Builders of small assembly and packing machines often need to reach out, turn a part over or aside, and draw back. With two separate drives, one must carry the other and its moving hoses. They need one compressed-air drive unit whose single output rod slides and swivels about the same line, each motion by itself or both together.

We sell through automation dealers. Users therefore set the swing themselves with hand tools, and repair from common spare parts. Both ends of the swing must be adjustable and cushioned, and both ends of each motion must give a 24 V signal. The rod must show at the rear in every position, so that a fitter can see it and turn it with a spanner. If the air fails, a load hanging from the rod must not drop.

The unit must fit slot 8 profile nuts or an M40x1.5 mounting thread, G1/8 air fittings, and tool hubs with a 16 mm bore, a 5 mm key and an M5 end screw. It is a premium product, but the volume carries only modest tooling.

We have CNC machining, grinding and assembly, with regular suppliers for castings, extrusions, sheet metal, mouldings, sintered pieces, heat treatment, coatings and standard components.

| Subject | Target or limit |
|---|---|
| Stroke | 80 mm |
| Swing between cushioned ends | 270° |
| Force at 6 bar, before friction | at least 350 N out, 250 N back |
| Torque at 6 bar, after friction | at least 8 Nm |
| Top speed | 500 mm/s and 345°/s |
| Payload | 9 kg on the axis, round, up to 120 mm across, throttled |
| Air supply | 2.5 to 8 bar, filtered |
| Surroundings | -10 to 60 °C |
| Length, rod in | at most 480 mm |
| Space round the axis, with fittings and any stop setting | 180 mm diameter |
| Mass with fittings | at most 5 kg |
| Volume | 600 a year |

# The design

**1. What the brief loads**

Three cases size the unit.
- Pressure: 8 bar in any chamber but the front one. Throttled under a hanging load, that reaches (0.8 x 704 + 95) / 490 = 1.34 MPa, so its lip seals are rated for 1.6 MPa. Its fittings must be rated for it too, as must the hose and the valve that shuts it in.
- End of stroke: 9 kg of payload and about 0.7 kg of rod and piston arrive at 500 mm/s because someone has opened the throttle. That is 0.5 x 9.7 x 0.5² = 1.2 J, plus the push of the air.
- End of swing: the air keeps driving the lever while the cushion works.

**2. One line for both motions**

A swivel drive on the end of a cylinder would make the rod carry the drive and its hoses. I put the swivel drive behind the cylinder instead, on the same axis. The rod passes through it with a square tail, so both housings and all four ports stand still.

A square bar inside a hollow rod would shorten the unit, but nothing would then show at the rear. The through tail stands 97 mm beyond the lever hub with the rod in and 17 mm with it out. Overall length is 428 mm, which the limit allows.

**3. A vane makes the torque**

A rack and pinion is the alternative. Its pinion must let the tail and a hollow shaft through, so take a 30 mm pitch diameter. 270° then needs 71 mm of travel. With 71 mm of teeth, two piston heads of 12 mm and two covers of 10 mm, that comes to 186 mm across the axis, outside the 180 mm space.

A single vane fits in a 105 mm drum. Its chamber is 78 mm across and 28 mm wide, round a 35 mm hub: 0.6 x 28 x (39² - 17.5²) / 2 = 10.2 Nm at 6 bar. I estimate 1 Nm of drag from the greased lips. A 70 mm chamber would give 7.7 Nm before drag and miss the target.

Vane and partition are glass-filled polyamide cores with gussets, and polyurethane lips moulded over them. Two 5 mm steel pins hold the partition. The two housing halves are turned from 6061 and anodised.

**4. A 32 mm cylinder makes the force**

The 10 mm square takes about 100 mm² from the rear of the piston, and the 20 mm rod takes 314 mm² from the front.
- Out: (804 - 100) x 0.6 = 422 N.
- Back: (804 - 314) x 0.6 = 294 N.

A 25 mm bore would push with only 234 N.

The barrel is a 6063 extrusion, because mounting slots, switch slots and air duct then come with the bar. The duct takes air from the port plate to the front chamber, so no hose has to reach the front cap.

**5. The piston must not brake the swivel**

At the end of its stroke the piston leans on a cushion. On a fixed cushion, with friction of 0.5 at a mean radius of 13.5 mm, 422 N would cost 2.8 Nm. That leaves about 6.4 Nm, below the target.

Both cushions therefore turn with the rod. The rear one sits on a centring piece on the vane shaft, the front one on a sleeve in its own bearing. Each polyurethane ring is 8 mm thick. At 8 bar with the load hanging, air push, weight and moving mass bring 1.2 + (563 + 95) x 0.003 = 3.2 J over 3 mm, which is 2 x 3.2 / 0.003 = 2.1 kN if the force rises evenly. The bearing takes over 7 kN, but the ring's real squeeze and force must still be worked out.

A double-row angular contact bearing 3805 stands behind each cushion, on a solid housing shoulder. The shaft's second bearing, a 6805, floats.

**6. Torque from vane to tool**

The vane grips round-gapped teeth on a 42CrMo4 shaft. A sintered bronze bush with a square hole, keyed in the shaft's end by two lugs, turns the rod and lets it slide. At 8 bar the torque is 13.6 Nm, and the square sees 13,600 / (0.208 x 10³) = 65 MPa in shear. The output end is 16 mm with a 5 x 5 x 36 key.

**7. Swing stops outside the chamber**

Letting the vane strike the partition would save pieces, but the ends couldn't be set and the plastic would take the blow. A steel lever on the shaft strikes two M12x1 hydraulic absorbers instead. Their holders clamp anywhere on a ring behind the drum, each with one screw and with teeth that bite into the aluminium.

At 8 bar the vane pushes the absorber with 13.6 / 0.0415 = 328 N over 8 mm, or 2.6 J. A 9 kg disc 120 mm across adds 0.3 J at 345°/s. The absorber is rated at 3 J.

**8. Air, signals and a hanging load**

Each port has an exhaust throttle. A piloted check valve on the return port traps air in front of the piston when the supply fails. A hanging 9 kg, with 0.7 kg of rod and piston, needs 95 N / 490 mm² = 0.19 MPa there. The valve's pilot, fed by the supply, must open it at 0.25 MPa. Behind the pilot's tee, the manual calls for a plain check valve in the feed of the stroke's control valve, or the load sinks as the supply fades, until the pilot lets go.

Two reed switches in the barrel see a magnet on the piston. Two inductive M5 switches on the stop holders see the lever, and move with the stops. Their leads and the hoses stay on the standing part.

**9. Making**

- Turned: centring piece, front sleeve, piston.
- Turned, then milled or drilled: housings, port plate, front cap, stop ring, shaft, rod. At 600 a year this needs no casting tools.
- Extruded: barrel, sawn and then bored and machined at the ends.
- Moulded: cores, seals, cushions, cap insert. They are small, so the tools are small.
- Sintered and sized: square bush.
- Milled: lever (with broached teeth), stop holders and clamp nuts.
- Laser-cut: switch brackets.
- Ground and hard-chromed: seal tracks of rod and centring piece.
- Bought: bearings, standard seals, absorbers, switches, fittings, screws.

**10. Assembly and service**

1. Press the bush into the shaft and the vane onto it. Put the shaft with the partition and its pins into the front housing, fit the 3805, close the halves and fit the 6805.
2. Fit square seal, centring piece and rear cushion.
3. Clamp both stops on the loose ring while both sides of its lip are open. Screw ring and housings together, then add lever and circlip.
4. Screw the port plate to the barrel, and both to the drum.
5. Feed the rod in, tail first. Its flats have 30° lead-ins for the square seal.
6. Fit the cap with its sleeve, bearing and rod seal, then the key.
7. Add switches, cap insert and fittings, and test all four chambers for leaks.

A user resets a stop with the air off and the vane's lines bled, by slackening one screw. The air must then come back slowly, because the throttles can't hold a vane whose chambers are empty. Reed switches slide out through the cap once its insert is lifted.

**11. Check against the brief**

| Target | Verdict |
|---|---|
| Stroke 80 mm | met |
| Swing 270° | missed: the vane has 270°, but 246° remain between the absorbers, whose tails then nearly meet. One absorber must move back along the axis so that the tails pass, with a lever head that reaches both, and the holders' feet and clamp nuts, which would meet on the ring, must be reshaped to clear each other; the rod's tail grows to match, within the 52 mm in hand |
| Force | met: 422 N out, 294 N back |
| Torque 8 Nm | about 9.2 Nm by estimate after the vane's lips; piston, rod and shaft seals turn too and may take 1.2 Nm at most, which is to be worked out and tested |
| Speeds | to be tested; 500 mm/s outward takes about 150 NL/min at 6 bar |
| Payload 9 kg | to be tested; the absorber has only 0.1 J in hand at 8 bar and full speed, and with the rod out and level and the payload centred at its tip, the front guide carries 88 x 216 / 50 = 380 N |
| 2.5 to 8 bar | to be tested for leaks and for starting at 2.5 bar, where drawing back a full hanging load leaves 0.25 x 490 - 95 = 27 N for friction; if that is too little, the bore must grow |
| -10 to 60 °C | to be tested |
| Length 480 mm | met: 428 mm |
| Space 180 mm | met: absorber tails sweep 161 mm |
| Mass 5 kg | met by estimate: 4.15 kg, or about 4.45 kg with fittings |
| Adjustable ends, signals | met: two clamped absorbers, and four 24 V switches |
| Rod at rear | in sight, with at least 17 mm showing; but with the rod out the end switches reach 23 mm past it and leave a spanner little room to swing, so the tail must grow or the switches be shorter |
| Hanging load | missed until a check valve is chosen that suits the return port; then to be tested for creep, and for sinking if the air fails while the rod moves out; only a load that pulls the rod out is held. One that stands on an upright rod would drop, so for that position the manual calls for a second check valve, on the outward port |
| Interfaces | met: slots with 8 mm mouths, M40x1.5 collar, G1/8 ports, 16 mm end with 5 mm key and M5 |
| Common spare parts | missed for vane, partition, square seal, cushions and bush, which are special; the buyer must say whether dealers can stock them |
| Cost at 600 a year | not costed; moulds, extrusion die and sintering tools must be priced to show that tooling stays modest |

Two further weak spots stay open. The pressed-in bush leaves about 0.06 mm of play on the chromed square, so the tool can turn by about 0.4° each way; unless the buyer agrees to that, the bush must be sized closer. The vane's lips also leave a tiny gap at the hub corners until grease fills it, so a closed valve won't hold an angle for long against a steady torque. Where users need that, a brake must be added.

Two jobs are still missing from the model below, and each holds up its release:
1. Choose a check valve and fittings that suit the return port's pilot and pressure.
2. Lay out both stops for 270° with room for the spanner, and check their grip.

design.py (build123d, millimetres) builds the pieces and their assembly, and ends with product, the parts list, where each made piece names the folder of its shop programs. Its other words: bodies: what moves as one, the first standing still; joins: how the copies of a body hold; joints: a tree, each at 0 in the pose drawn; after: joints that move first; holds_by: the pair that keeps a setting, or hand, or load; stops: copies that meet at the end of a range; followers: pushed along until they touch; cables: drawn only; order: each copy with the way it comes from, and how far; show: about six seconds of the product at work; stands: false if it is held, hung or bolted down; mounted: what a wall, door or bench holds; in_place: wound, tied or threaded where it sits; yearly: how many are made in a year; spec: the ratings, loads, sizes and flows of such a product; drives: what moves each axis; tools: tool points with their payload; tolerances: datums, sizes and fits that matter, by piece. Part 1 of 2:

FILE: design.py
"""Pneumatic swivel-linear unit: 32 mm bore, 80 mm stroke, 270 degree vane, through rod, two shock absorbers."""

from functools import cache
from math import acos, atan2, cos, degrees, hypot, radians, sin, sqrt, tan

from build123d import *


# Round pieces are built about their own z, with y toward the port side. Profiles are (diameter, z).
# Stations run along the rod from the seam between drum and barrel; clock angles from the port side away from the viewer.

# Axes
AXIS_HEIGHT = 54
STROKE = 80
SWIVEL = 246  # between the two absorbers; the vane itself is free for 270, with 1 to spare at each end
LEVER_CLOCK = 90
BORE = 32
PILOT_PLAY, JOINT_PLAY = 0.04, 0.03
DRAFT = 0.6

# Drum
DRUM_D = 105
PLATE_L, FRONT_L, REAR_L, RING_L = 20, 20, 23, 13
SCREW_R = 46  # the circle of the drum's screws
PLATE_SCREW_CLOCKS = (0, 90, 180, 270)
DRUM_SCREW_CLOCKS = (35, 120, 240, 325)  # uneven, so that the stop ring fits one way and a driver passes both stops
DOWEL_D, DOWEL_L = 5, 10
PLATE_DOWEL_R, PLATE_DOWEL_CLOCK = 40, 200  # clocks the port plate on the drum
JOINT_PILOT_D, PLATE_PILOT_D, RING_PILOT_D, PILOT_L = 100, 46, 80, 2
JOINT_GROOVE_D, JOINT_GROOVE_W, GROOVE_DEPTH = 80, 2.2, 1.15  # for an O-ring 81 x 1.5
LIP_D, LIP_T = 68, 4  # the lip that the stops clamp on
RAIL_D, RAIL_H, RAIL_PLAY = 72, 1.2, 0.025  # a rail on the lip guides each stop on both flanks, with this play a side
REAR_BOSS_D = 44
INDEX_DEPTH = 0.5

# Vane motor: 0.6 MPa x 28 x (39^2 - 17.5^2) / 2 = 10 Nm
CHAMBER_D, CHAMBER_W, CHAMBER_CORNER = 78, 28, 4
FRONT_FLOOR = 11
HUB_D, HUB_CORNER, HUB_REBATE_D, HUB_REBATE_L = 35, 3, 32.6, 1.5
BLADE_T, TONGUE_T = 4.5, 2.5  # each seal straddles a tongue on its core's edge
SEAL_GAP, SEAL_WRAP = 1.5, 5  # from the wall to the tongue, and to the step where the seal ends
ANCHOR_D, ANCHOR_GAP, ANCHOR_PITCH = 1.6, 3.4, 5  # holes in the tongue, through which the seal's two sides are one
# One thin lip lies along the wall toward each chamber, whose air presses it on. With chamber and lips greased they drag 1 Nm at 6 bar.
HEEL_GAP, LIP_REACH, LIP_ROOT_T, LIP_TIP_T, LIP_BEND = 0.4, 2, 0.75, 0.6, 0.4  # the wall bends each lip back by LIP_BEND
HUB_LIP_D, HUB_LIP_KNEE, HUB_LIP_R, HUB_BEVEL_D, HUB_BEVEL_Z = 41, 12.4, 2, 39.4, 13.55  # the bevel begins where the lip is 0.6 thick
GUSSETS, GUSSET_T, GUSSET_PITCH, ROOT_R = 3, 3, 6.5, 0.5
VANE_GUSSET = [(10, 8.5), (31, 8.5), (33, 0)]  # (x, half width); they land on the partition's gussets before their roots run under its lip
PARTITION_GUSSET = [(23.3, 0), (23.6, 11), (32.2, 14), (33, 0)]
PIN_D, PIN_L, PIN_R, PIN_SPREAD, PIN_DEPTH = 5, 35, 28, 15, 4  # two dowels take the partition's load

# Ports, G1/8 to ISO 228
G18_D, G18_PITCH, G18_CORE = 9.73, 0.907, 8.8
PORT_SEAT_R, PORT_SEAT_D, PORT_THREAD, PORT_DEPTH = 51.5, 15, 7, 9
VANE_PORT_CLOCK, CYLINDER_PORT_CLOCK = 20, 27
DRILLING_D = 3.5
DUCT, DUCT_D, DUCT_SEAT_D = (-20, 14.5), 4, 7.2  # the long duct in the barrel's wall; an idle twin lets the barrel go in either end first

# Barrel and cap
BARREL_W, BARREL_CHAMFER, BARREL_L, CAP_L, SEAM = 75, 11, 129, 29, 0.3
SLOT_MOUTH, SLOT_LIP, SLOT_W, SLOT_DEPTH = 8, 4, 16.5, 12  # slot 8 of the 30 mm profile series, for its 16 x 7.7 hammer nuts
CHANNEL_W, CHANNEL_DEPTH = 26, 10
SWITCH_Y, SWITCH_MOUTH, SWITCH_LIP, SWITCH_SLOT_W, SWITCH_SLOT_DEPTH = 4.5, 5.2, 1.8, 6.5, 6.5  # type 8 switch slots
TIE_PITCH, TIE_THREAD = 54, 16  # the corner screws of cap and port plate
BARREL_DOWEL, BARREL_DOWEL_HOLE_D = (20.5, 32), 5.6  # port plate and cap go on only with their ducts in line
NOSE_L, NOSE_SEAL_D, NOSE_SEAL_L = 5, 39.3, 2.1
FLUTE_W, FLUTE_DEPTH = 9, 0.6
COLLAR_D, COLLAR_PITCH, COLLAR_L = 40, 1.5, 14  # the collar carries a mounting thread M40x1.5
BOSS_D, BOSS_L = 38, 31
CROSS_D, CROSS_LEAN, BALL_D, BALL_SEAT = 3.2, 5, 3.5, 4  # a ball shuts the cross drilling, which leans back to pass the bearing
INSERT_L, INSERT_WALL, INSERT_STEP_W = CAP_L, 1.5, 16
BARB_L, BARB_H, BARB_OUT, BARB_CUTTER = 8, 1.2, 0.45, 12
SLIT_W, SLIT_DRAFT, PRY_W = 2, 3, 6  # slits free the barbs' arms; a notch takes a screwdriver

# Shaft, bearings and lever
SHAFT_D, BEARING_D, BEARING_W = 25, 37, 7  # 6805, the floating bearing at the lever
THRUST_W = 10  # 3805, double row, angular contact: one behind each end stop of the stroke
SHAFT_BORE, SHAFT_END_D, SHOULDER_D, SHAFT_L = 15, 20, 28, 86
TOOTH_GAPS = (22.5, 67.5, 112.5, 180, 247.5, 292.5, 337.5)  # from the blade; uneven, so that vane and lever each fit one way
TOOTH_DEPTH, FLUTE_CUTTER = 2, 12  # the gaps between the teeth are round
VANE_SPLINE_D, VANE_TIGHT, LEVER_SPLINE_D = 29.5, 0.04, 24.5
BUSH_D, BUSH_L = 19, 20
LUG_W, LUG_L, LUG_D = 5, 6, 24.4  # two lugs of the bush lie in a slot across the shaft's end, clock the square and carry its torque
PEG_D, PEG_L, PEG_R = 2.4, 2, 8.3  # two pegs clock the square seal on the bush
CENTRING_D, SQUARE_SEAL_D, SQUARE_SEAL_L = 30, 20, 3.8
# 9.7 kg at 500 mm/s and 6 bar squeeze a damping ring by 2 to 3 of its 6 mm, with 2 kN at most; a 3805 bears over 7 kN along its axis.
DAMPER_BORE, DAMPER_T, DAMPER_SPIGOT, NECK_L, BEAD_D = 23, 8, 2, 1.2, 24.2
LEVER_HUB_D, LEVER_HUB_L, LEVER_R, LEVER_HEAD_R, LEVER_TAPER = 34, 17, 48, 30, 7
CROWN_R, CROWN_AT, CROWN_H = 16, 42.4, 1  # the lever's crowned head pushes each plunger along its axis, within 1 mm of its middle
CLIP_SEAT_D, CLIP_SEAT_L, CLIP_T = 30, 3.4, 1.2

# Rod and piston: 422 N out and 294 N back at 6 bar
SQUARE, SQUARE_CORNER_D, ROD_D, END_D, END_L = 10, 13.6, 20, 16, 42
CHROME = 0.02  # hard chrome on the seal tracks of rod and centring piece, which are drawn without it
LEAD_L, LEAD_ANGLE = 1.2, 30  # leads the tail's flats into the square seal
HUB_SEAT_D, UNDERCUT_DEPTH, UNDERCUT_L, UNDERCUT_R = 19, 0.3, 2.5, 0.6  # the tool's hub seats on this shoulder; undercut DIN 509 E 0.6 x 0.3
SEAT_D, PISTON_L, CRIMP_L, CRIMP_D = 15, 28, 5, 13.6
KEY_W, KEY_L, KEY_DEPTH, KEY_END = 5, 36, 3, 2  # DIN 6885 A 5 x 5 x 36
END_THREAD = 12  # M5
LINER_D, LINER_L = 22, 30

# Stops. In a holder, x is radial and y runs along the absorber toward its tail.
FAR_STOP_CLOCK, NEAR_STOP_CLOCK = LEVER_CLOCK + LEVER_TAPER, 176
ABSORBER_R, STRIKE, ABSORBER_L, ABSORBER_THREAD, ABSORBER_STROKE = 41.5, 11, 55, 42, 8
HOLDER_X, HOLDER_Y, HOLDER_T = (30, 51), (15, 39), 18
PAD_X, PAD_L, PAD_T = 38, 9, 5
CLAMP_R, CLAMP_ANGLE, FOOT_T, HEAD_SINK, RIB_T, HEEL_R = 30, 47, 6, 1.5, 3.5, 25.6
GRIP_R, GRIP_ANGLE, GRIP_PITCH, GRIP_CREST, GRIP_TEETH, GRIP_RELIEF = 44, 38, 1.5, 0.02, 19, 0.8  # sharp teeth under each holder bite into the stop ring
NUT_T, NUT_ANGLE = 6.5, 14
SENSOR, BRACKET_SCREW, BRACKET_THREAD, BRACKET_T = (20, 5), (33, 20), 7, 2.5

# Fittings
SEAL_RING_T, STUD_L = 1.5, 7
BANJO_D, BANJO_L, OUTLET_Z = 16.5, 16.5, 11
BLOCK_W, BLOCK_H, BLOCK_OUTLET = 18, 18, 10
CHECK_RING_L, CHECK_L, BRANCH_L, BRANCH_CLOCK = 16, 36, 20, -147

# Stations
PLATE_AT = -PLATE_L
JOINT_AT = PLATE_AT - FRONT_L - PILOT_L
RING_AT = PLATE_AT - FRONT_L - REAR_L - RING_L
VANE_AT = PLATE_AT - FRONT_FLOOR - CHAMBER_W / 2
VANE_PORT_AT = -51.5
SHAFT_AT = -90
REAR_BEARING_AT = SHAFT_AT + LEVER_HUB_L
PISTON_AT = 11
TAIL_AT, TIP_AT = -187, 241
SLEEVE_AT = PISTON_AT + PISTON_L + STROKE + DAMPER_T
CAP_BEARING_AT = 145
ROD_SEAL_AT = 179
REAR_SWITCH_AT, FRONT_SWITCH_AT, SWITCH_L = 6, 124, 32

HALF = BARREL_W / 2
LEDGE = HALF - CHANNEL_DEPTH
CORE_W = CHAMBER_W - 2 * SEAL_GAP
TIES = [(x * TIE_PITCH / 2, y * TIE_PITCH / 2) for x, y in ((1, 1), (-1, 1), (-1, -1), (1, -1))]
PINS = [(side * PIN_SPREAD / 2, PIN_R) for side in (1, -1)]
PLATE_DOWEL = (PLATE_DOWEL_R * sin(radians(PLATE_DOWEL_CLOCK)), PLATE_DOWEL_R * cos(radians(PLATE_DOWEL_CLOCK)))
DOWEL_FIT_D, DOWEL_SLIP_D, DOWEL_DEPTH, PIN_HOLE_D = DOWEL_D - 0.02, DOWEL_D + 0.1, DOWEL_L / 2 + 0.5, PIN_D + 0.2
RELIEF_D = 33  # keeps a housing's shoulder off a bearing's inner ring
CLAMP_SCREW = (CLAMP_R * cos(radians(CLAMP_ANGLE)), CLAMP_R * sin(radians(CLAMP_ANGLE)))
TAP_DRILL = {3: 2.5, 5: 4.2, 6: 5}
CLEARANCE = {5: (5.5, 9.5, 5.5), 6: (6.6, 11, 6.5)}  # hole, counterbore, its depth
ON_FLOOR = (Align.CENTER, Align.CENTER, Align.MIN)
HANGING = (Align.CENTER, Align.CENTER, Align.MAX)


def clock(radius, angle):
    return (radius * sin(radians(angle)), radius * cos(radians(angle)))


def radial(angle, radius, z):
    """A plane that looks outward at a clock angle, its x along the rod."""
    return Plane(origin=(*clock(radius, angle), z), x_dir=(0, 0, 1), z_dir=(*clock(1, angle), 0))


def half_section(outside, inside=None, rounded=()):
    """The half section between two profiles, both with z rising; rounded: (diameter, z, radius) of filleted corners."""
    inside = inside or [(0, outside[0][1]), (0, outside[-1][1])]
    with BuildSketch(Plane.XZ) as half:
        Polygon(*[(d / 2, z) for d, z in [*outside, *inside[::-1]]], align=None)
        for d, z, radius in rounded:
            fillet(half.vertices().sort_by_distance((d / 2, z))[0], radius)
    return half.sketch


def tube(outer, inner, start, end):
    return half_section([(outer, start), (outer, end)], [(inner, start), (inner, end)])


def hexagon(across_flats, z):
    with BuildSketch(Plane.XY.offset(z)) as outline:
        RegularPolygon(across_flats / 2, 6, major_radius=False)
    return outline.sketch


def drill(places, d, depth):
    with Locations(*places):
        Cylinder(d / 2, depth, align=HANGING, mode=Mode.SUBTRACT)


def tap(places, size, thread, depth):
    drill(places, size, thread)
    drill(places, TAP_DRILL[size], depth)


def counterbore(places, size, depth):
    hole, head, sink = CLEARANCE[size]
    drill(places, hole, depth)
    drill(places, head, sink)


def on_top(points, z):
    return [Pos(x, y, z) for x, y in points]


def from_below(points, z):
    return [Pos(x, y, z) * Rot(180, 0, 0) for x, y in points]


def port(seat):
    """A G1/8 port with its spot face."""
    cone = PORT_DEPTH + G18_CORE / 2 * tan(radians(20))
    revolve(seat * half_section([(0, -cone), (G18_CORE, -PORT_DEPTH), (G18_CORE, -PORT_THREAD), (G18_D, -PORT_THREAD), (G18_D, 0), (PORT_SEAT_D, 0), (PORT_SEAT_D, 2)], [(0, 2)]),
            Axis(seat.origin, seat.z_dir), mode=Mode.SUBTRACT)


# ---------------------------------------------------------------- drum

PLATE_OUT = [(DRUM_D - 0.6, 0), (DRUM_D, 0.3), (DRUM_D, PLATE_L - 0.5), (DRUM_D - 1, PLATE_L)]
LAND_D, GALLERY_Z = CENTRING_D + 0.4, 8  # only the shaft seal touches the centring piece
RETAINER_Z = PILOT_L + 0.06  # keeps the outer ring of the shaft's locating bearing on its seat
PLATE_GROOVE = (CENTRING_D + 3.55, 3.8, 6.5)  # for an O-ring 29.5 x 2
PLATE_IN_REAR = [(PLATE_PILOT_D + 0.8, 0), (PLATE_PILOT_D, 0.4), (PLATE_PILOT_D, RETAINER_Z), (RELIEF_D, RETAINER_Z), (RELIEF_D, PILOT_L + 0.5), (LAND_D + 0.6, PILOT_L + 0.5),
                 (LAND_D, PILOT_L + 0.8)]
PLATE_IN_FRONT = [(LAND_D, GALLERY_Z), (BEARING_D, GALLERY_Z), (BEARING_D, PLATE_L - NOSE_SEAL_L - 0.3), (BEARING_D + 0.6, PLATE_L - NOSE_SEAL_L),
                  (NOSE_SEAL_D, PLATE_L - NOSE_SEAL_L), (NOSE_SEAL_D, PLATE_L - 0.3), (NOSE_SEAL_D + 0.3, PLATE_L)]
SLANT_FROM = clock(PORT_SEAT_R - PORT_DEPTH / 2, -CYLINDER_PORT_CLOCK)
SLANT_CLOCK = degrees(atan2(SLANT_FROM[0] - DUCT[0], SLANT_FROM[1] - DUCT[1]))
SLANT_L = hypot(SLANT_FROM[0] - DUCT[0], SLANT_FROM[1] - DUCT[1]) + 1


def groove_in(bore, groove):
    d, start, end = groove
    return [(bore, start), (d, start), (d, end), (bore, end)]


def make_port_plate():
    middle = PLATE_L / 2
    with BuildPart() as plate:
        revolve(half_section(PLATE_OUT, PLATE_IN_REAR + groove_in(LAND_D, PLATE_GROOVE) + PLATE_IN_FRONT), Axis.Z)
        counterbore(on_top([clock(SCREW_R, a) for a in PLATE_SCREW_CLOCKS], PLATE_L), 5, PLATE_L)
        counterbore(from_below(TIES, 0), 6, PLATE_L)
        for side in (1, -1):
            port(radial(side * CYLINDER_PORT_CLOCK, PORT_SEAT_R, middle))
        # the far port opens straight into the rear chamber, the near one into the long duct
        drill([radial(CYLINDER_PORT_CLOCK, PORT_SEAT_R, middle)], DRILLING_D, PORT_SEAT_R - BEARING_D / 2 + 1)
        drill([Pos(*SLANT_FROM) * radial(SLANT_CLOCK, 0, middle).location], DRILLING_D, SLANT_L)
        drill(on_top([DUCT], PLATE_L), DUCT_D, middle + 2)
        drill(on_top([DUCT], PLATE_L), DUCT_SEAT_D, GROOVE_DEPTH)
        drill(on_top([BARREL_DOWEL], PLATE_L), DOWEL_FIT_D, DOWEL_DEPTH)
        drill(from_below([PLATE_DOWEL], 0), PIN_HOLE_D, DOWEL_DEPTH)
    return plate.part


# Both halves have z = 0 at their joint face.
FRONT_FACE, FRONT_DEPTH = PLATE_AT - JOINT_AT, PLATE_AT - FRONT_FLOOR - JOINT_AT
REAR_FACE, REAR_DEPTH = PILOT_L - REAR_L, CHAMBER_W - FRONT_DEPTH
FRONT_SEAT, REAR_END = FRONT_FACE + PILOT_L - THRUST_W, REAR_BEARING_AT - JOINT_AT
REAR_SEAT, REAR_LIP = REAR_END + BEARING_W + 0.5, PILOT_L - 0.15  # the rear bearing floats in its seat
PASSAGE_D, BEARING_SEAT_D = SHOULDER_D + 0.6, BEARING_D + 0.01  # both outer rings slide in
FRONT_OUT = [(JOINT_PILOT_D - 0.8, 0), (JOINT_PILOT_D - JOINT_PLAY, 0.4), (JOINT_PILOT_D - JOINT_PLAY, PILOT_L), (DRUM_D - 0.6, PILOT_L), (DRUM_D, PILOT_L + 0.3),
             (DRUM_D, FRONT_FACE - 0.3), (DRUM_D - 0.6, FRONT_FACE), (PLATE_PILOT_D - PILOT_PLAY, FRONT_FACE),
             (PLATE_PILOT_D - PILOT_PLAY, FRONT_FACE + PILOT_L - 0.4), (PLATE_PILOT_D - 0.8, FRONT_FACE + PILOT_L)]
FRONT_IN = [(CHAMBER_D, 0), (CHAMBER_D, FRONT_DEPTH), (PASSAGE_D, FRONT_DEPTH), (PASSAGE_D, FRONT_SEAT - 0.5), (RELIEF_D, FRONT_SEAT - 0.5), (RELIEF_D, FRONT_SEAT),
            (BEARING_SEAT_D, FRONT_SEAT), (BEARING_SEAT_D, FRONT_FACE + PILOT_L - 0.5), (BEARING_D + 1, FRONT_FACE + PILOT_L)]
REAR_OUT = [(REAR_BOSS_D - 0.8, REAR_END), (REAR_BOSS_D, REAR_END + 0.4), (REAR_BOSS_D, REAR_FACE - PILOT_L), (RING_PILOT_D - 0.8, REAR_FACE - PILOT_L),
            (RING_PILOT_D - PILOT_PLAY, REAR_FACE - PILOT_L + 0.4), (RING_PILOT_D - PILOT_PLAY, REAR_FACE), (DRUM_D - 1.6, REAR_FACE), (DRUM_D, REAR_FACE + 0.8),
            (DRUM_D, REAR_LIP - 0.3), (DRUM_D - 0.6, REAR_LIP)]
REAR_IN = [(BEARING_D + 1, REAR_END), (BEARING_SEAT_D, REAR_END + 0.5), (BEARING_SEAT_D, REAR_SEAT), (PASSAGE_D, REAR_SEAT),
           (PASSAGE_D, -REAR_DEPTH), (CHAMBER_D, -REAR_DEPTH), (CHAMBER_D, 0), (JOINT_PILOT_D, 0), (JOINT_PILOT_D, REAR_LIP - 0.3), (JOINT_PILOT_D + 0.6, REAR_LIP)]
DRUM_SCREWS, PLATE_SCREWS = [clock(SCREW_R, a) for a in DRUM_SCREW_CLOCKS], [clock(SCREW_R, a) for a in PLATE_SCREW_CLOCKS]
DOWEL, DRUM_THREAD, DRUM_DRILL = clock(SCREW_R, 0), 13.5, 16


def make_front_housing():
    with BuildPart() as housing:
        revolve(half_section(FRONT_OUT, FRONT_IN, [(CHAMBER_D, FRONT_DEPTH, CHAMBER_CORNER)]), Axis.Z)
        revolve(tube(JOINT_GROOVE_D + 2 * JOINT_GROOVE_W, JOINT_GROOVE_D, 0, GROOVE_DEPTH), Axis.Z, mode=Mode.SUBTRACT)
        tap(from_below(DRUM_SCREWS, 0), 5, DRUM_THREAD, DRUM_DRILL)
        tap(on_top(PLATE_SCREWS, FRONT_FACE), 5, DRUM_THREAD, DRUM_DRILL)
        drill(from_below([DOWEL], 0) + on_top([PLATE_DOWEL], FRONT_FACE), DOWEL_FIT_D, DOWEL_DEPTH)
        drill(from_below([DOWEL], 0), TAP_DRILL[5], FRONT_FACE)
        drill(from_below(PINS, FRONT_DEPTH), PIN_HOLE_D, PIN_DEPTH)
    return housing.part


def make_rear_housing():
    with BuildPart() as housing:
        revolve(half_section(REAR_OUT, REAR_IN, [(CHAMBER_D, -REAR_DEPTH, CHAMBER_CORNER)]), Axis.Z)
        drill(on_top(DRUM_SCREWS, 0), CLEARANCE[5][0], -REAR_FACE)
        drill(on_top([DOWEL], 0), DOWEL_SLIP_D, DOWEL_DEPTH + 1)
        drill(on_top(PINS, -REAR_DEPTH), PIN_HOLE_D, PIN_DEPTH)
        for side in (1, -1):
            seat = radial(side * VANE_PORT_CLOCK, PORT_SEAT_R, VANE_PORT_AT - JOINT_AT)
            port(seat)
            drill([seat], DRILLING_D, PORT_SEAT_R - CHAMBER_D / 2 + 1)
    return housing.part


RING_OUT = [(RAIL_D - 0.4, -RAIL_H), (RAIL_D, 0.2 - RAIL_H), (RAIL_D, 0), (DRUM_D - 1, 0), (DRUM_D, 0.5), (DRUM_D, RING_L - 0.6), (DRUM_D - 1.2, RING_L)]
RING_IN = [(LIP_D + 0.6, -RAIL_H), (LIP_D, 0.3 - RAIL_H), (LIP_D, LIP_T), (RING_PILOT_D, LIP_T), (RING_PILOT_D, RING_L - 0.4), (RING_PILOT_D + 0.8, RING_L)]


def make_stop_ring():
    with BuildPart() as ring:
        revolve(half_section(RING_OUT, RING_IN), Axis.Z)
        counterbore(from_below(DRUM_SCREWS, 0), 5, RING_L)
        with BuildSketch():  # index mark over the partition
            Polygon((0, DRUM_D / 2 - INDEX_DEPTH), (1, DRUM_D / 2 - INDEX_DEPTH + 1), (-1, DRUM_D / 2 - INDEX_DEPTH + 1), align=None)
        extrude(amount=RING_L, mode=Mode.SUBTRACT)
    return ring.part


# ---------------------------------------------------------------- vane and partition, both with the blade along x


def tooth_gaps(tip_d):
    """The middles of the round gaps between a spline's teeth."""
    return [clock(tip_d / 2 - TOOTH_DEPTH + FLUTE_CUTTER / 2, 90 - angle) for angle in TOOTH_GAPS]


def splined(tip_d, play=0.0):
    with BuildSketch() as teeth:
        Circle(tip_d / 2 + play)
        with Locations(*tooth_gaps(tip_d)):
            Circle(FLUTE_CUTTER / 2 - play, mode=Mode.SUBTRACT)
    return teeth.sketch


def blade_outline(gap, y, start):
    """In the plane y, a gap away from the chamber's wall and floors. The vane's begins at start, the partition's a gap away from the hub."""
    outer, inner = sqrt((CHAMBER_D / 2 - gap) ** 2 - y**2), start or sqrt((HUB_D / 2 + gap) ** 2 - y**2)
    with BuildSketch(Plane.XZ.offset(-y)) as outline:
        with Locations((inner, 0)):
            Rectangle(outer - inner, CHAMBER_W - 2 * gap, align=(Align.MIN, Align.CENTER))
        fillet(outline.vertices().group_by(Axis.X)[-1], max(CHAMBER_CORNER - gap, 1))
        if not start:
            fillet(outline.vertices().group_by(Axis.X)[0], max(HUB_CORNER - gap, 1))
    return outline.sketch


def inside_corners(part):
    borders = [edge for face in part.faces() for edge in face.edges()]
    return [edge for edge in part.edges() if sum(edge.is_same(border) for border in borders) == 2 and edge.is_interior]


def blade(gusset, start=None):
    """A web with gussets on both sides, and round its edge the tongue with the seal's anchor holes."""
    edge, tip = CHAMBER_W / 2 - ANCHOR_GAP, CHAMBER_D / 2 - ANCHOR_GAP
    ends = [tip] if start else [tip, HUB_D / 2 + ANCHOR_GAP]
    with BuildPart() as plate:
        with BuildSketch(Plane.XZ):
            with GridLocations(0, GUSSET_PITCH, 1, GUSSETS):
                Rectangle(CHAMBER_D, GUSSET_T)
        extrude(amount=HUB_D / 2, taper=DRAFT, both=True)
        with BuildSketch():
            Polygon(*[(x, -y) for x, y in gusset], *[(x, y) for x, y in gusset[::-1] if y], align=None)
        extrude(amount=CHAMBER_W, both=True, mode=Mode.INTERSECT)
        extrude(blade_outline(SEAL_WRAP, 0, start), amount=BLADE_T / 2, both=True)
        with BuildSketch(Plane.XZ) as anchors:
            with Locations(*[((HUB_D + CHAMBER_D) / 4, z) for z in (edge, -edge)]):
                with GridLocations(ANCHOR_PITCH, 0, 3, 1):
                    Circle(ANCHOR_D / 2)
            with Locations(*[(x, 0) for x in ends]):
                with GridLocations(0, ANCHOR_PITCH, 1, 4):
                    Circle(ANCHOR_D / 2)
        extrude(blade_outline(SEAL_GAP, 0, start) - anchors.sketch, amount=TONGUE_T / 2, both=True)
    return plate.part


def rounded_gussets(core):
    """Fillets where the gussets stand on the web and on the hub."""
    span = (GUSSETS - 1) * GUSSET_PITCH / 2 + GUSSET_T / 2
    roots = [edge for edge in inside_corners(core.part) if abs(edge.center().Z) < span + 0.1 and abs(edge.center().Y) > BLADE_T / 2 - 0.1]
    fillet(roots, ROOT_R)


def lipped(start=None):
    """A blade of seal with a lip to each side, from which the core is then taken."""
    root, tip = BLADE_T / 2, BLADE_T / 2 + LIP_REACH
    under_root, under_tip = HEEL_GAP + LIP_ROOT_T, LIP_TIP_T - LIP_BEND
    with BuildPart() as seal:
        loft([blade_outline(gap, y, start) for gap, y in ((-LIP_BEND, -tip), (HEEL_GAP, -root), (HEEL_GAP, root), (-LIP_BEND, tip))], ruled=True)
        for side in (1, -1):
            under = ((under_root, side * root), (under_tip + (under_tip - under_root) / 10, side * (tip + LIP_REACH / 10)))
            loft([blade_outline(gap, y, start and start - 1) for gap, y in under], ruled=True, mode=Mode.SUBTRACT)
    return seal.part


BLADE_START, HUB_Z, HUB_LIP_Z = 10, CORE_W / 2 - HUB_REBATE_L, CHAMBER_W / 2 + LIP_BEND
HUB_OUT = [(HUB_REBATE_D, -CORE_W / 2), (HUB_REBATE_D, -HUB_Z), (HUB_D, -HUB_Z), (HUB_D, HUB_Z), (HUB_REBATE_D, HUB_Z), (HUB_REBATE_D, CORE_W / 2)]
# At each end of the hub a lip flares onto the floor and runs out in a bevel, so that the partition's round corners pass from it to the floor without a step
HUB_LIP_OUT = [(HUB_D, HUB_Z), (HUB_D, HUB_LIP_KNEE), (HUB_BEVEL_D, HUB_BEVEL_Z), (HUB_LIP_D, HUB_LIP_Z + 0.1)]
HUB_LIP_IN = [(30.4, 0), (30.4, CORE_W / 2), (30.6, 13.3), (34.6, 13.3), (HUB_LIP_D + 0.4, HUB_LIP_Z + 0.2)]


@cache
def make_vane_core():
    """Its spline has no draft, so that it grips the shaft all along."""
    with BuildPart() as vane:
        revolve(half_section(HUB_OUT), Axis.Z)
        add(blade(VANE_GUSSET, BLADE_START))
        rounded_gussets(vane)
        extrude(splined(VANE_SPLINE_D, -VANE_TIGHT), amount=CORE_W, both=True, mode=Mode.SUBTRACT)
    return vane.part


@cache
def make_vane_seal():
    with BuildPart() as seal:
        add(lipped(BLADE_START))
        for profile, rounded, mode in ((HUB_LIP_OUT, [(HUB_D, HUB_LIP_KNEE, HUB_LIP_R)], Mode.ADD), (HUB_LIP_IN, [], Mode.SUBTRACT)):
            half = half_section(profile, rounded=rounded).rotate(Axis.Z, 180)
            revolve(half, Axis.Z, mode=mode)
            revolve(half.mirror(Plane.XY), Axis.Z, mode=mode)
        add(make_vane_core(), mode=Mode.SUBTRACT)
    return seal.part


PIN_HOLES, PIN_SLIP_D = [(y, x) for x, y in PINS], PIN_D + 0.1


@cache
def make_partition_core(drilled=True):
    with BuildPart() as partition:
        add(blade(PARTITION_GUSSET))
        rounded_gussets(partition)
        if drilled:
            drill(on_top(PIN_HOLES, CORE_W / 2), PIN_SLIP_D, CORE_W)
    return partition.part


@cache
def make_partition_seal():
    with BuildPart() as seal:
        add(lipped())
        add(make_partition_core(), mode=Mode.SUBTRACT)
    return seal.part


# ---------------------------------------------------------------- hollow shaft and what it carries

JOURNAL_D = SHAFT_D + 0.006  # k5
LEVER_SPLINE = (CLIP_SEAT_L + 0.1, LEVER_HUB_L + 0.5)
VANE_SPLINE = (VANE_AT - SHAFT_AT - CORE_W / 2, VANE_AT - SHAFT_AT + CORE_W / 2)
SHOULDERS = (LEVER_HUB_L + BEARING_W, JOINT_AT + FRONT_SEAT - SHAFT_AT)  # both inner rings are pressed home on these, and the vane on the ends of its gaps
GRINDING_RELIEFS = [(SHAFT_D - 0.4, SHOULDERS[0] - 1, SHOULDERS[0]), (SHAFT_D - 0.4, SHOULDERS[1], SHOULDERS[1] + 1)]
CLIP_GROOVE = (SHAFT_END_D - 1, CLIP_SEAT_L - 1.3, CLIP_SEAT_L)  # DIN 471 - 20
SHAFT_END = [(SHAFT_END_D - 1, 0), (SHAFT_END_D, 0.5), (SHAFT_END_D, CLIP_SEAT_L)]
SHAFT_REAR = [(LEVER_SPLINE_D - 1, CLIP_SEAT_L), (LEVER_SPLINE_D, CLIP_SEAT_L + 0.5), (LEVER_SPLINE_D, LEVER_SPLINE[1]), (JOURNAL_D, LEVER_SPLINE[1] + 0.5), (JOURNAL_D, SHOULDERS[0]),
              (SHOULDER_D, SHOULDERS[0]), (SHOULDER_D, VANE_SPLINE[0]), (VANE_SPLINE_D, VANE_SPLINE[0] + 0.75)]
SHAFT_NOSE = [(VANE_SPLINE_D, VANE_SPLINE[1] - 0.75), (SHOULDER_D, VANE_SPLINE[1]), (SHOULDER_D, SHOULDERS[1]), (JOURNAL_D, SHOULDERS[1]), (JOURNAL_D, SHAFT_L - 0.8), (SHAFT_D - 0.8, SHAFT_L)]
LUG_SLOT_W, SLOT_FLOOR, MOUTH_D = LUG_W + 0.06, SHAFT_L - LUG_L - 0.3, BUSH_D + 0.4
SHAFT_IN = [(SHAFT_BORE, 0), (SHAFT_BORE, SHAFT_L - BUSH_L), (BUSH_D, SHAFT_L - BUSH_L), (BUSH_D, SLOT_FLOOR - 0.7), (MOUTH_D, SLOT_FLOOR), (MOUTH_D, SHAFT_L - 0.3), (MOUTH_D + 0.6, SHAFT_L)]


def make_hollow_shaft():
    with BuildPart() as shaft:
        revolve(half_section(SHAFT_END + SHAFT_REAR + SHAFT_NOSE, SHAFT_IN), Axis.Z)
        for groove in (CLIP_GROOVE, *GRINDING_RELIEFS):
            revolve(tube(SHOULDER_D, *groove), Axis.Z, mode=Mode.SUBTRACT)
        for tip_d, start, end in ((LEVER_SPLINE_D, 0, LEVER_SPLINE[1]), (VANE_SPLINE_D, VANE_SPLINE[0], SHOULDERS[1])):
            drill(on_top(tooth_gaps(tip_d), end), FLUTE_CUTTER, end - start)
        with Locations((0, 0, SLOT_FLOOR)):
            Box(SHOULDER_D, LUG_SLOT_W, SHAFT_L, align=ON_FLOOR, mode=Mode.SUBTRACT)
    return shaft.part


BUSH_FIT_D, BUSH_SQUARE, BUSH_CORNER = BUSH_D + 0.02, SQUARE + 0.12, 0.3  # pressed in, it has 0.06 of play on the chromed square
BUSH_HEAD_D, BUSH_LEAD, PEG_DRAFT = BUSH_FIT_D + 0.1, 0.6, 6  # the head between the lugs stays as sintered
BUSH_FOOT = [(BUSH_D - 1.2, 0), (BUSH_D - 0.4, 0.4)]
PEGS = [(PEG_R, 0), (-PEG_R, 0)]


def bush_head():
    with BuildSketch() as head:
        Rectangle(LUG_D, LUG_W)
        Circle(LUG_D / 2, mode=Mode.INTERSECT)
        Circle(BUSH_HEAD_D / 2)
    return head.sketch


def make_square_bush(stock=0):
    """stock: what sizing takes off the seat and the square, a side."""
    seat, square = BUSH_FIT_D + 2 * stock, BUSH_SQUARE - 2 * stock
    with BuildPart() as bush:
        revolve(half_section([*BUSH_FOOT, (seat, BUSH_FOOT[1][1]), (seat, BUSH_L - LUG_L)]), Axis.Z)
        extrude(Pos(Z=BUSH_L) * bush_head(), amount=-LUG_L)
        with BuildSketch():
            RectangleRounded(square, square, BUSH_CORNER)
        extrude(amount=BUSH_L, mode=Mode.SUBTRACT)
        with BuildSketch(Plane.XY.offset(BUSH_L)):  # leads the rod in
            RectangleRounded(BUSH_SQUARE + 2 * BUSH_LEAD, BUSH_SQUARE + 2 * BUSH_LEAD, BUSH_CORNER + BUSH_LEAD)
        extrude(amount=-BUSH_LEAD, taper=35, mode=Mode.SUBTRACT)
        with BuildSketch(Plane.XY.offset(BUSH_L)):
            with Locations(*PEGS):
                Circle(PEG_D / 2 + 0.05)
        extrude(amount=-PEG_L - 0.3, taper=PEG_DRAFT, mode=Mode.SUBTRACT)
    return bush.part


SPIGOT_D = DAMPER_BORE + 0.3
SPIGOT = [(SPIGOT_D, 0), (SPIGOT_D, NECK_L), (BEAD_D, NECK_L), (BEAD_D, NECK_L + 0.2), (DAMPER_BORE - 0.2, DAMPER_SPIGOT)]  # a damping ring snaps over its bead
CENTRING_AT, CENTRING_FIT_D = PLATE_AT + PILOT_L, SHAFT_D - 0.03
CENTRING_L, SHAFT_FRONT = PISTON_AT - DAMPER_T - CENTRING_AT, SHAFT_AT + SHAFT_L - CENTRING_AT
CENTRING_OUT = [(SHOULDER_D, 0), (CENTRING_D, 1), (CENTRING_D, CENTRING_L - 0.8), (CENTRING_D - 0.8, CENTRING_L), *[(d, CENTRING_L + z) for d, z in SPIGOT]]
# It stops on the bearing's inner ring, which stands on the shaft's shoulder, so the press doesn't pass through the balls.
CENTRING_IN = [(SHAFT_D + 0.6, 0), (CENTRING_FIT_D, 0.4), (CENTRING_FIT_D, SHAFT_FRONT + 0.3), (SQUARE_SEAL_D + 1.4, SHAFT_FRONT + 0.3), (SQUARE_SEAL_D, SHAFT_FRONT + 1.6),
               (SQUARE_SEAL_D, SHAFT_FRONT + 4), (SHAFT_BORE, SHAFT_FRONT + 4), (SHAFT_BORE, SHAFT_FRONT + 5.5), (19, SHAFT_FRONT + 5.5), (19, CENTRING_L + DAMPER_SPIGOT)]


def make_centring_piece():
    with BuildPart() as piece:
        revolve(half_section(CENTRING_OUT, CENTRING_IN), Axis.Z)
    return piece.part


def make_square_seal():
    """Lips outward and toward the square rod, spread by the air in the groove between them."""
    with BuildPart() as seal:
        revolve(half_section([(SQUARE_SEAL_D - 0.1, 0), (SQUARE_SEAL_D + 0.7, SQUARE_SEAL_L)]), Axis.Z)
        revolve(half_section([(17.6, SQUARE_SEAL_L / 2), (18.4, SQUARE_SEAL_L)], [(16, SQUARE_SEAL_L / 2), (15.2, SQUARE_SEAL_L)]), Axis.Z, mode=Mode.SUBTRACT)
        with BuildSketch():
            RectangleRounded(SQUARE + 0.1, SQUARE + 0.1, 0.8)
        extrude(amount=SQUARE_SEAL_L, taper=5, mode=Mode.SUBTRACT)
        with BuildSketch():
            with Locations(*PEGS):
                Circle(PEG_D / 2)
        extrude(amount=-PEG_L, taper=PEG_DRAFT)
    return seal.part


def make_damping_ring():
    """Notches let the air onto the piston while it rests on the ring."""
    with BuildPart() as ring:
        revolve(half_section([(CENTRING_D, 0), (CENTRING_D - 0.4, DAMPER_T)], [(DAMPER_BORE, 0), (DAMPER_BORE, NECK_L - 0.1), (BEAD_D + 0.2, NECK_L - 0.1), (BEAD_D + 0.4, DAMPER_T)]), Axis.Z)
        with BuildSketch(Plane.XY.offset(DAMPER_T)):
            with PolarLocations((CENTRING_D + DAMPER_BORE) / 4, 6):
                Rectangle(6, 3)
        extrude(amount=-0.8, mode=Mode.SUBTRACT)
    return ring.part


ARM_Z, HEAD_Z, LEVER_NOSE_D = (1, 12), -2, SHOULDER_D
FLAG_W, FLAG_R, FLAG_RELIEF_D, FLAG_H = 8, 20.5, 10, 1.5  # the switches see only this flag, from 4 degrees before a stop
FLAG_RELIEFS = [(FLAG_R, side * (FLAG_W + FLAG_RELIEF_D) / 2) for side in (1, -1)]


def arm_outline(start):
    """The crowns stand CROWN_H proud of the tapered flanks, and their tops meet the absorbers at the end of the swing."""
    half = lambda x: (STRIKE - CROWN_H - x * sin(radians(LEVER_TAPER))) / cos(radians(LEVER_TAPER))
    crown = Vector(CROWN_AT, STRIKE - CROWN_R).rotate(Axis.Z, -LEVER_TAPER)
    with BuildSketch() as arm:
        for side, mode in ((1, Mode.ADD), (-1, Mode.INTERSECT)):
            with Locations((crown.X, side * crown.Y)):
                Circle(CROWN_R, mode=mode)
        Polygon((start, -half(start)), (CROWN_AT, -half(CROWN_AT)), (CROWN_AT, half(CROWN_AT)), (start, half(start)), align=None)
        with Locations((start, 0)):
            Rectangle(LEVER_R - start, LEVER_HUB_D, align=(Align.MIN, Align.CENTER), mode=Mode.INTERSECT)
        fillet(arm.vertices().group_by(Axis.X)[1], 5.5)
        fillet(arm.vertices().group_by(Axis.X)[-1], 1.5)
    return arm.sketch


def lever_outline():
    with BuildSketch() as outline:
        Circle(LEVER_HUB_D / 2)
        add(arm_outline(0))
        fillet([v for v in outline.vertices() if 5 < v.X < LEVER_HUB_D / 2 and abs(v.Y) > 1], 5.5)
    return outline.sketch


def make_stop_lever():
    with BuildPart() as lever:
        revolve(half_section([(LEVER_HUB_D, 0), (LEVER_HUB_D, LEVER_HUB_L - 1), (LEVER_NOSE_D, LEVER_HUB_L - 1), (LEVER_NOSE_D, LEVER_HUB_L)]).rotate(Axis.Z, 180), Axis.Z)
        extrude(Pos(Z=ARM_Z[0]) * lever_outline(), amount=ARM_Z[1] - ARM_Z[0])
        extrude(Pos(Z=HEAD_Z) * arm_outline(LEVER_HEAD_R), amount=ARM_Z[0] - HEAD_Z)
        extrude(splined(LEVER_SPLINE_D, 0.02), amount=LEVER_HUB_L, mode=Mode.SUBTRACT)
        drill(from_below([(0, 0)], 0), CLIP_SEAT_D, CLIP_SEAT_L)
        drill(from_below(FLAG_RELIEFS, 0), FLAG_RELIEF_D, ARM_Z[0] + FLAG_H)
    return lever.part


# ---------------------------------------------------------------- barrel and front cap


def octagon():
    with BuildSketch() as outline:
        Rectangle(BARREL_W, BARREL_W)
        chamfer(outline.vertices(), BARREL_CHAMFER)
    return outline.sketch


def octagon_block(length):
    with BuildPart() as block:
        extrude(octagon(), amount=length)
        chamfer(block.edges().filter_by(Plane.XY), SEAM)
    return block.part


def slot(face, mouth, lip, width, depth, radius):
    """An undercut slot in a face at y = face."""
    with BuildSketch() as cut:
        with Locations((0, face - lip)):
            RectangleRounded(width, depth - lip, radius, align=(Align.CENTER, Align.MAX))
        with Locations((0, face - lip)):
            Rectangle(mouth, 2 * lip + 1)
    return cut.sketch


def barrel_section(bore=BORE):
    near, far, boss = SLOT_W / 2 + 3.5, HALF - 4, TIE_PITCH / 2 - 7
    with BuildSketch() as lower:  # hollows keep the extrusion's walls even
        Polygon((near, -near), (near, -far), (boss, -far), (boss, -boss - 3), (boss + 3, -boss), (far, -boss), (far, -near), align=None)
        Circle(BORE / 2 + 6, mode=Mode.SUBTRACT)
        fillet(lower.vertices(), 1.5)
        with Locations(((far + 25) / 2, (near + boss) / 2)):
            RectangleRounded(far - 25, boss - near, 1.5)
        mirror(about=Plane.YZ)
    with BuildSketch() as profile:
        add(octagon())
        with Locations((0, HALF)):
            RectangleRounded(CHANNEL_W, 2 * CHANNEL_DEPTH, 0.5, mode=Mode.SUBTRACT)
        with Locations((SWITCH_Y, 0), (-SWITCH_Y, 0)):
            add(slot(LEDGE, SWITCH_MOUTH, SWITCH_LIP, SWITCH_SLOT_W, SWITCH_SLOT_DEPTH, 0.5), mode=Mode.SUBTRACT)
        for angle in (90, 180, 270):
            add(slot(HALF, SLOT_MOUTH, SLOT_LIP, SLOT_W, SLOT_DEPTH, 0.5), rotation=angle, mode=Mode.SUBTRACT)
        add(lower.sketch, mode=Mode.SUBTRACT)
        Circle(bore / 2, mode=Mode.SUBTRACT)
        with Locations(*TIES):
            Circle(TAP_DRILL[6] / 2, mode=Mode.SUBTRACT)
        for (x, y), d in ((DUCT, DUCT_D), (BARREL_DOWEL, BARREL_DOWEL_HOLE_D)):
            with Locations((x, y), (-x, y)):
                Circle(d / 2, mode=Mode.SUBTRACT)
    return profile.sketch


NOSE_D, NOSE_CHAMFER = BEARING_D - PILOT_PLAY, 0.6


def make_barrel():
    with BuildPart() as barrel:
        extrude(barrel_section(), amount=BARREL_L)
        add(octagon_block(BARREL_L), mode=Mode.INTERSECT)
        nose = half_section([(NOSE_D, 0), (NOSE_D, NOSE_L - NOSE_CHAMFER), (NOSE_D - 2 * NOSE_CHAMFER, NOSE_L)], [(BORE, 0), (BORE, NOSE_L - NOSE_CHAMFER), (BORE + 2 * NOSE_CHAMFER, NOSE_L)])
        revolve(Pos(Z=BARREL_L) * nose, Axis.Z)
        revolve(nose.mirror(Plane.XY), Axis.Z)
        drill(on_top(TIES, BARREL_L) + from_below(TIES, 0), 6, TIE_THREAD)
    return barrel.part


CAP_END, CAP_SEAT, SEAL_Z = CAP_L + BOSS_L, CAP_BEARING_AT - BARREL_L + THRUST_W, ROD_SEAL_AT - BARREL_L
COLLAR_RELIEF = (COLLAR_D - 2.3, CAP_L, CAP_L + 3)
SNAP_GROOVE = (BEARING_D + 1.2, CAP_SEAT - THRUST_W - 1.6, CAP_SEAT - THRUST_W)  # for a snap ring SB 37
ROD_SEAL_GROOVE, ROD_PASSAGE_D, WIPER_D = (28, SEAL_Z, SEAL_Z + 7.5), ROD_D + 0.6, 25  # for a rod seal 20 x 28 x 7
BOSS_OUT = [(COLLAR_D, COLLAR_RELIEF[2]), (COLLAR_D, CAP_L + COLLAR_L - 1), (BOSS_D, CAP_L + COLLAR_L), (BOSS_D, CAP_END - 1), (BOSS_D - 2, CAP_END)]
CAP_IN_MOUTH = [(NOSE_SEAL_D + 0.3, 0), (NOSE_SEAL_D, 0.3), (NOSE_SEAL_D, NOSE_SEAL_L), (BEARING_D + 0.6, NOSE_SEAL_L), (BEARING_D, NOSE_SEAL_L + 0.3)]
CAP_IN_SEAT = [(BEARING_D, CAP_SEAT), (RELIEF_D, CAP_SEAT), (RELIEF_D, CAP_SEAT + 0.5), (SHAFT_D + 4, CAP_SEAT + 0.5), (SHAFT_D + 4, CAP_SEAT + 2.2), (SHAFT_D + 1, CAP_SEAT + 2.2),
               (SHAFT_D + 1, SEAL_Z - 8), (ROD_PASSAGE_D, SEAL_Z - 8), (ROD_PASSAGE_D, SEAL_Z)]
CAP_IN_WIPER = [(WIPER_D, ROD_SEAL_GROOVE[2]), (WIPER_D, CAP_END - 0.5), (WIPER_D + 1, CAP_END)]
INSERT_MIDDLE = CAP_L - INSERT_L / 2
CROSS, CROSS_DEPTH = Pos(Y=DUCT[1]) * radial(-90, HALF, CAP_L / 2).location * Rot(0, CROSS_LEAN, 0), HALF - 8
BARB_GROOVE_H = BARB_H + BARB_OUT - 0.05


def make_front_cap():
    relief, seal = COLLAR_RELIEF, ROD_SEAL_GROOVE
    with BuildPart() as cap:
        add(octagon_block(CAP_L))
        revolve(half_section([(relief[0], CAP_L), (relief[0], relief[2]), *BOSS_OUT]), Axis.Z)
        revolve(half_section(CAP_IN_MOUTH + groove_in(BEARING_D, SNAP_GROOVE) + CAP_IN_SEAT + [(seal[0], seal[1]), (seal[0], seal[2])] + CAP_IN_WIPER), Axis.Z, mode=Mode.SUBTRACT)
        with BuildSketch():
            with PolarLocations(HALF, 3, 180, 270):
                Rectangle(2 * FLUTE_DEPTH, FLUTE_W)
            with Locations((0, HALF)):  # the switches slide in through this channel
                Rectangle(CHANNEL_W, 2 * CHANNEL_DEPTH)
                Rectangle(INSERT_STEP_W, 2 * (CHANNEL_DEPTH + SWITCH_SLOT_DEPTH))
        extrude(amount=CAP_L, mode=Mode.SUBTRACT)
        with BuildSketch(radial(0, LEDGE, INSERT_MIDDLE)):  # grooves for the insert's barbs
            with GridLocations(0, CHANNEL_W + 2 * BARB_OUT - BARB_CUTTER, 1, 2):
                SlotCenterToCenter(BARB_L - 2, BARB_CUTTER)
        extrude(amount=BARB_GROOVE_H, mode=Mode.SUBTRACT)
        counterbore(on_top(TIES, CAP_L), 6, CAP_L)
        drill(from_below([DUCT], 0), DUCT_D, CAP_L / 2 + 2)
        drill(from_below([DUCT], 0), DUCT_SEAT_D, GROOVE_DEPTH)
        drill(from_below([BARREL_DOWEL], 0), DOWEL_FIT_D, DOWEL_DEPTH)
        drill([CROSS], CROSS_D, CROSS_DEPTH)
        drill([CROSS * Pos(Z=1)], BALL_D - 0.05, BALL_SEAT + 1)
    return cap.part


INSERT_W = CHANNEL_W - 0.2


def insert_slits():
    with BuildPart() as slits:
        with BuildSketch():
            with GridLocations(BARB_L + SLIT_W, 0, 2, 1):
                Rectangle(SLIT_W, CHANNEL_W + 4)
        extrude(amount=CHANNEL_DEPTH - INSERT_WALL - 1, taper=SLIT_DRAFT)
    return slits.part


def make_cap_insert():
    """Open below; x runs along the rod, z = 0 lies on the channel's ledge. The barbs' backs slope at 45 degrees, so that it lifts off with about 30 N."""
    tab, barb = SWITCH_SLOT_DEPTH - 0.3, [(INSERT_W / 2, 0), (INSERT_W / 2 + BARB_OUT, BARB_H - 0.3), (INSERT_W / 2 + BARB_OUT, BARB_H), (INSERT_W / 2 - 0.1, BARB_H + BARB_OUT + 0.1)]
    with BuildPart() as insert:
        Box(INSERT_L, INSERT_W, BARB_H, align=ON_FLOOR)
        with BuildSketch(Plane.XY.offset(BARB_H)):
            Rectangle(INSERT_L, INSERT_W)
        extrude(amount=CHANNEL_DEPTH - BARB_H, taper=DRAFT)
        with BuildSketch(Plane.YZ):
            Polygon(*barb, *[(-y, z) for y, z in barb[::-1]], align=None)
        extrude(amount=(BARB_L + SLIT_W) / 2, both=True)
        with BuildSketch():
            RectangleRounded(INSERT_L - 2 * INSERT_WALL, INSERT_W - 2 * INSERT_WALL, 0.8)
        extrude(amount=CHANNEL_DEPTH - INSERT_WALL, taper=DRAFT, mode=Mode.SUBTRACT)
        fillet(insert.faces().filter_by(Plane.XY).sort_by(Axis.Z)[-2].edges(), 0.6)
        add(insert_slits(), mode=Mode.SUBTRACT)
        with Locations((-INSERT_L / 2, 0)):
            Box(4 * INSERT_WALL, PRY_W, BARB_H, align=ON_FLOOR, mode=Mode.SUBTRACT)
        with BuildSketch():  # closes the end of the switch slots
            with Locations(((INSERT_L - INSERT_WALL) / 2, 0)):
                Rectangle(INSERT_WALL, INSERT_STEP_W - 0.4)
        extrude(amount=-tab, taper=DRAFT)
        with Locations((INSERT_L / 2 - 7, 0, CHANNEL_DEPTH)):
            Box(0.6, INSERT_W, 0.5, mode=Mode.SUBTRACT)
    return insert.part


SLEEVE_SHOULDER, SLEEVE_L, SLEEVE_BORE = CAP_BEARING_AT - SLEEVE_AT, 43, ROD_D + 0.6
SLEEVE_GROOVE = (SHAFT_D - 0.7, SLEEVE_SHOULDER + THRUST_W, SLEEVE_SHOULDER + THRUST_W + 1.3)  # for a snap ring SW 25
SLEEVE_REAR = [(CENTRING_D - 0.6, 0), (CENTRING_D, 0.3)]
SLEEVE_FRONT = [(CENTRING_D, SLEEVE_SHOULDER - 1), (SHOULDER_D, SLEEVE_SHOULDER), (JOURNAL_D, SLEEVE_SHOULDER), (JOURNAL_D, SLEEVE_GROOVE[2] + 1.5), (SHAFT_D - 0.2, SLEEVE_GROOVE[2] + 2.5),
                (SHAFT_D - 0.2, SLEEVE_L - 0.8), (SHAFT_D - 1.2, SLEEVE_L)]

SLEEVE_IN = [(SLEEVE_BORE, -DAMPER_SPIGOT), (SLEEVE_BORE, SLEEVE_L - LINER_L), (LINER_D, SLEEVE_L - LINER_L), (LINER_D, SLEEVE_L - 0.5), (LINER_D + 0.6, SLEEVE_L)]


def make_front_sleeve():
    with BuildPart() as sleeve:
        revolve(half_section([(d, -z) for d, z in SPIGOT[::-1]] + SLEEVE_REAR + SLEEVE_FRONT, SLEEVE_IN), Axis.Z)
        revolve(tube(CENTRING_D, *SLEEVE_GROOVE), Axis.Z, mode=Mode.SUBTRACT)
    return sleeve.part


# ---------------------------------------------------------------- rod and piston, z = 0 at the piston's rear face

ROD_TAIL, ROD_TIP = TAIL_AT - PISTON_AT, TIP_AT - PISTON_AT
ROD_FIT_D, SEAT_FIT_D, ROD_STEP = ROD_D - 0.04 - 2 * CHROME, SEAT_D - 0.02, ROD_TIP - END_L
CRIMP_GROOVE, ROD_GROOVE = (CRIMP_D, 1 - CRIMP_L, 3.5 - CRIMP_L), (SEAT_D - 2.3, 21, 23.1)  # the second for an O-ring 12.5 x 1.5
ROD_REAR = [(SQUARE_CORNER_D - 2, ROD_TAIL), (SQUARE_CORNER_D, ROD_TAIL + 1.8), (SQUARE_CORNER_D, -CRIMP_L), (SEAT_D - 0.6, -CRIMP_L), (SEAT_FIT_D, 0.3 - CRIMP_L)]
ROD_FRONT = [(SEAT_FIT_D, PISTON_L), (ROD_D - 0.6, PISTON_L), (ROD_FIT_D, PISTON_L + 0.3), (ROD_FIT_D, ROD_STEP - 1.5), (HUB_SEAT_D, ROD_STEP)]
UNDERCUT_D = END_D - 2 * UNDERCUT_DEPTH
UNDERCUT = [(UNDERCUT_D, ROD_STEP), (UNDERCUT_D, ROD_STEP + UNDERCUT_L - UNDERCUT_DEPTH / tan(radians(15))), (END_D, ROD_STEP + UNDERCUT_L)]
ROD_END = [(END_D, ROD_TIP - 0.8), (END_D - 1.6, ROD_TIP)]
LEAD_DEPTH = LEAD_L * tan(radians(LEAD_ANGLE))
KEY_MIDDLE, KEYWAY_W = ROD_TIP - KEY_END - KEY_L / 2, KEY_W - 0.03


def make_rod():
    with BuildPart() as rod:
        revolve(half_section(ROD_REAR + groove_in(SEAT_FIT_D, CRIMP_GROOVE) + groove_in(SEAT_FIT_D, ROD_GROOVE) + ROD_FRONT + UNDERCUT + ROD_END, rounded=[(*UNDERCUT[0], UNDERCUT_R)]), Axis.Z)
        with BuildSketch(Plane.XY.offset(ROD_TAIL)):
            Circle(ROD_D)
            Rectangle(SQUARE, SQUARE, mode=Mode.SUBTRACT)
        extrude(amount=-CRIMP_L - ROD_TAIL, mode=Mode.SUBTRACT)
        for angle in (0, 90, 180, 270):
            with BuildSketch(Plane.XZ.rotated((0, 0, angle))):
                Polygon((SQUARE / 2 - LEAD_DEPTH, ROD_TAIL), (SQUARE / 2, ROD_TAIL), (SQUARE / 2, ROD_TAIL + LEAD_L), align=None)
            extrude(amount=SQUARE / 2, both=True, mode=Mode.SUBTRACT)
        with BuildSketch(radial(90, END_D / 2, KEY_MIDDLE)):
            SlotOverall(KEY_L, KEYWAY_W)
        extrude(amount=-KEY_DEPTH, mode=Mode.SUBTRACT)
        tap(on_top([(0, 0)], ROD_TIP), 5, END_THREAD, END_THREAD + 4)
    return rod.part


PISTON_D, CRIMP_COLLAR_D = BORE - 0.3, 17.4
SEAL_GROOVES = [(24, 2.5, 6), (24, PISTON_L - 6, PISTON_L - 2.5)]
BAND_GROOVE, MAGNET_GROOVE = (29, PISTON_L / 2 - 5.1, PISTON_L / 2 + 5.1), (22, PISTON_L / 2 - 2.6, PISTON_L / 2 + 2.6)
PISTON_IN = [(SEAT_D, -CRIMP_L), (SEAT_D, PISTON_L - 0.8), (SEAT_D + 1, PISTON_L)]
PISTON_OUT = [(CRIMP_COLLAR_D, -CRIMP_L), (CRIMP_COLLAR_D, 0), (PISTON_D - 0.6, 0), (PISTON_D, 0.3), (PISTON_D, PISTON_L - 0.3), (PISTON_D - 0.6, PISTON_L)]


def make_piston(crimped=True):
    with BuildPart() as piston:
        revolve(half_section(PISTON_OUT, PISTON_IN), Axis.Z)
        for d, start, end in (*SEAL_GROOVES, BAND_GROOVE, MAGNET_GROOVE):
            revolve(tube(BORE, d, start, end), Axis.Z, mode=Mode.SUBTRACT)
        if crimped:  # the collar is rolled into the rod's groove
            revolve(tube(SEAT_D, *CRIMP_GROOVE), Axis.Z)
            revolve(tube(ROD_D, CRIMP_COLLAR_D - 1.2, *CRIMP_GROOVE[1:]), Axis.Z, mode=Mode.SUBTRACT)
    return piston.part


# ---------------------------------------------------------------- stops; z = 0 lies on the stop ring

FOOT_R = CLAMP_SCREW[1] - HOLDER_Y[0]
RIB_R, GUIDE_R, GUIDE_DEPTH = (HEEL_R + 0.2, LIP_D / 2 - RAIL_PLAY), RAIL_D / 2 + RAIL_PLAY, RAIL_H + 0.1
GRIP_DEPTH = (GRIP_PITCH - GRIP_CREST) / 2
GRIP_GROOVES = [(k - (GRIP_TEETH - 1) / 2) * GRIP_PITCH for k in range(GRIP_TEETH)]  # how far each lies beside the line at GRIP_ANGLE


def holder_outline():
    """The block, and a foot that runs out from its corner round the clamp screw."""
    (x0, x1), (y0, y1) = HOLDER_X, HOLDER_Y
    to_corner = Vector(x0, y1) - Vector(CLAMP_SCREW)
    tangent = Vector(CLAMP_SCREW) + (to_corner.normalized() * FOOT_R).rotate(Axis.Z, degrees(acos(FOOT_R / to_corner.length)))
    with BuildSketch() as outline:
        with BuildLine():
            Polyline((CLAMP_SCREW[0], y0), (x1, y0), (x1, y1), (x0, y1), tangent)
            RadiusArc(tangent, (CLAMP_SCREW[0], y0), -FOOT_R)
        make_face()
        fillet(outline.vertices().group_by(Axis.X)[-1], 0.8)
    return outline.sketch


def rib_outline():
    with BuildSketch() as rib:
        Circle(RIB_R[1])
        Circle(RIB_R[0], mode=Mode.SUBTRACT)
        add(holder_outline(), mode=Mode.INTERSECT)
    return rib.sketch


def grip_grooves():
    with BuildPart() as grooves:
        with BuildSketch(Plane.YZ.rotated((0, 0, GRIP_ANGLE))):
            with Locations(*[(y, 0) for y in GRIP_GROOVES]):
                Polygon((-GRIP_DEPTH, 0), (0, -GRIP_DEPTH), (GRIP_DEPTH, 0), align=None)
        extrude(amount=GRIP_R + 1)
        Cylinder(GUIDE_R - 1, RIB_T, mode=Mode.SUBTRACT)
    return grooves.part
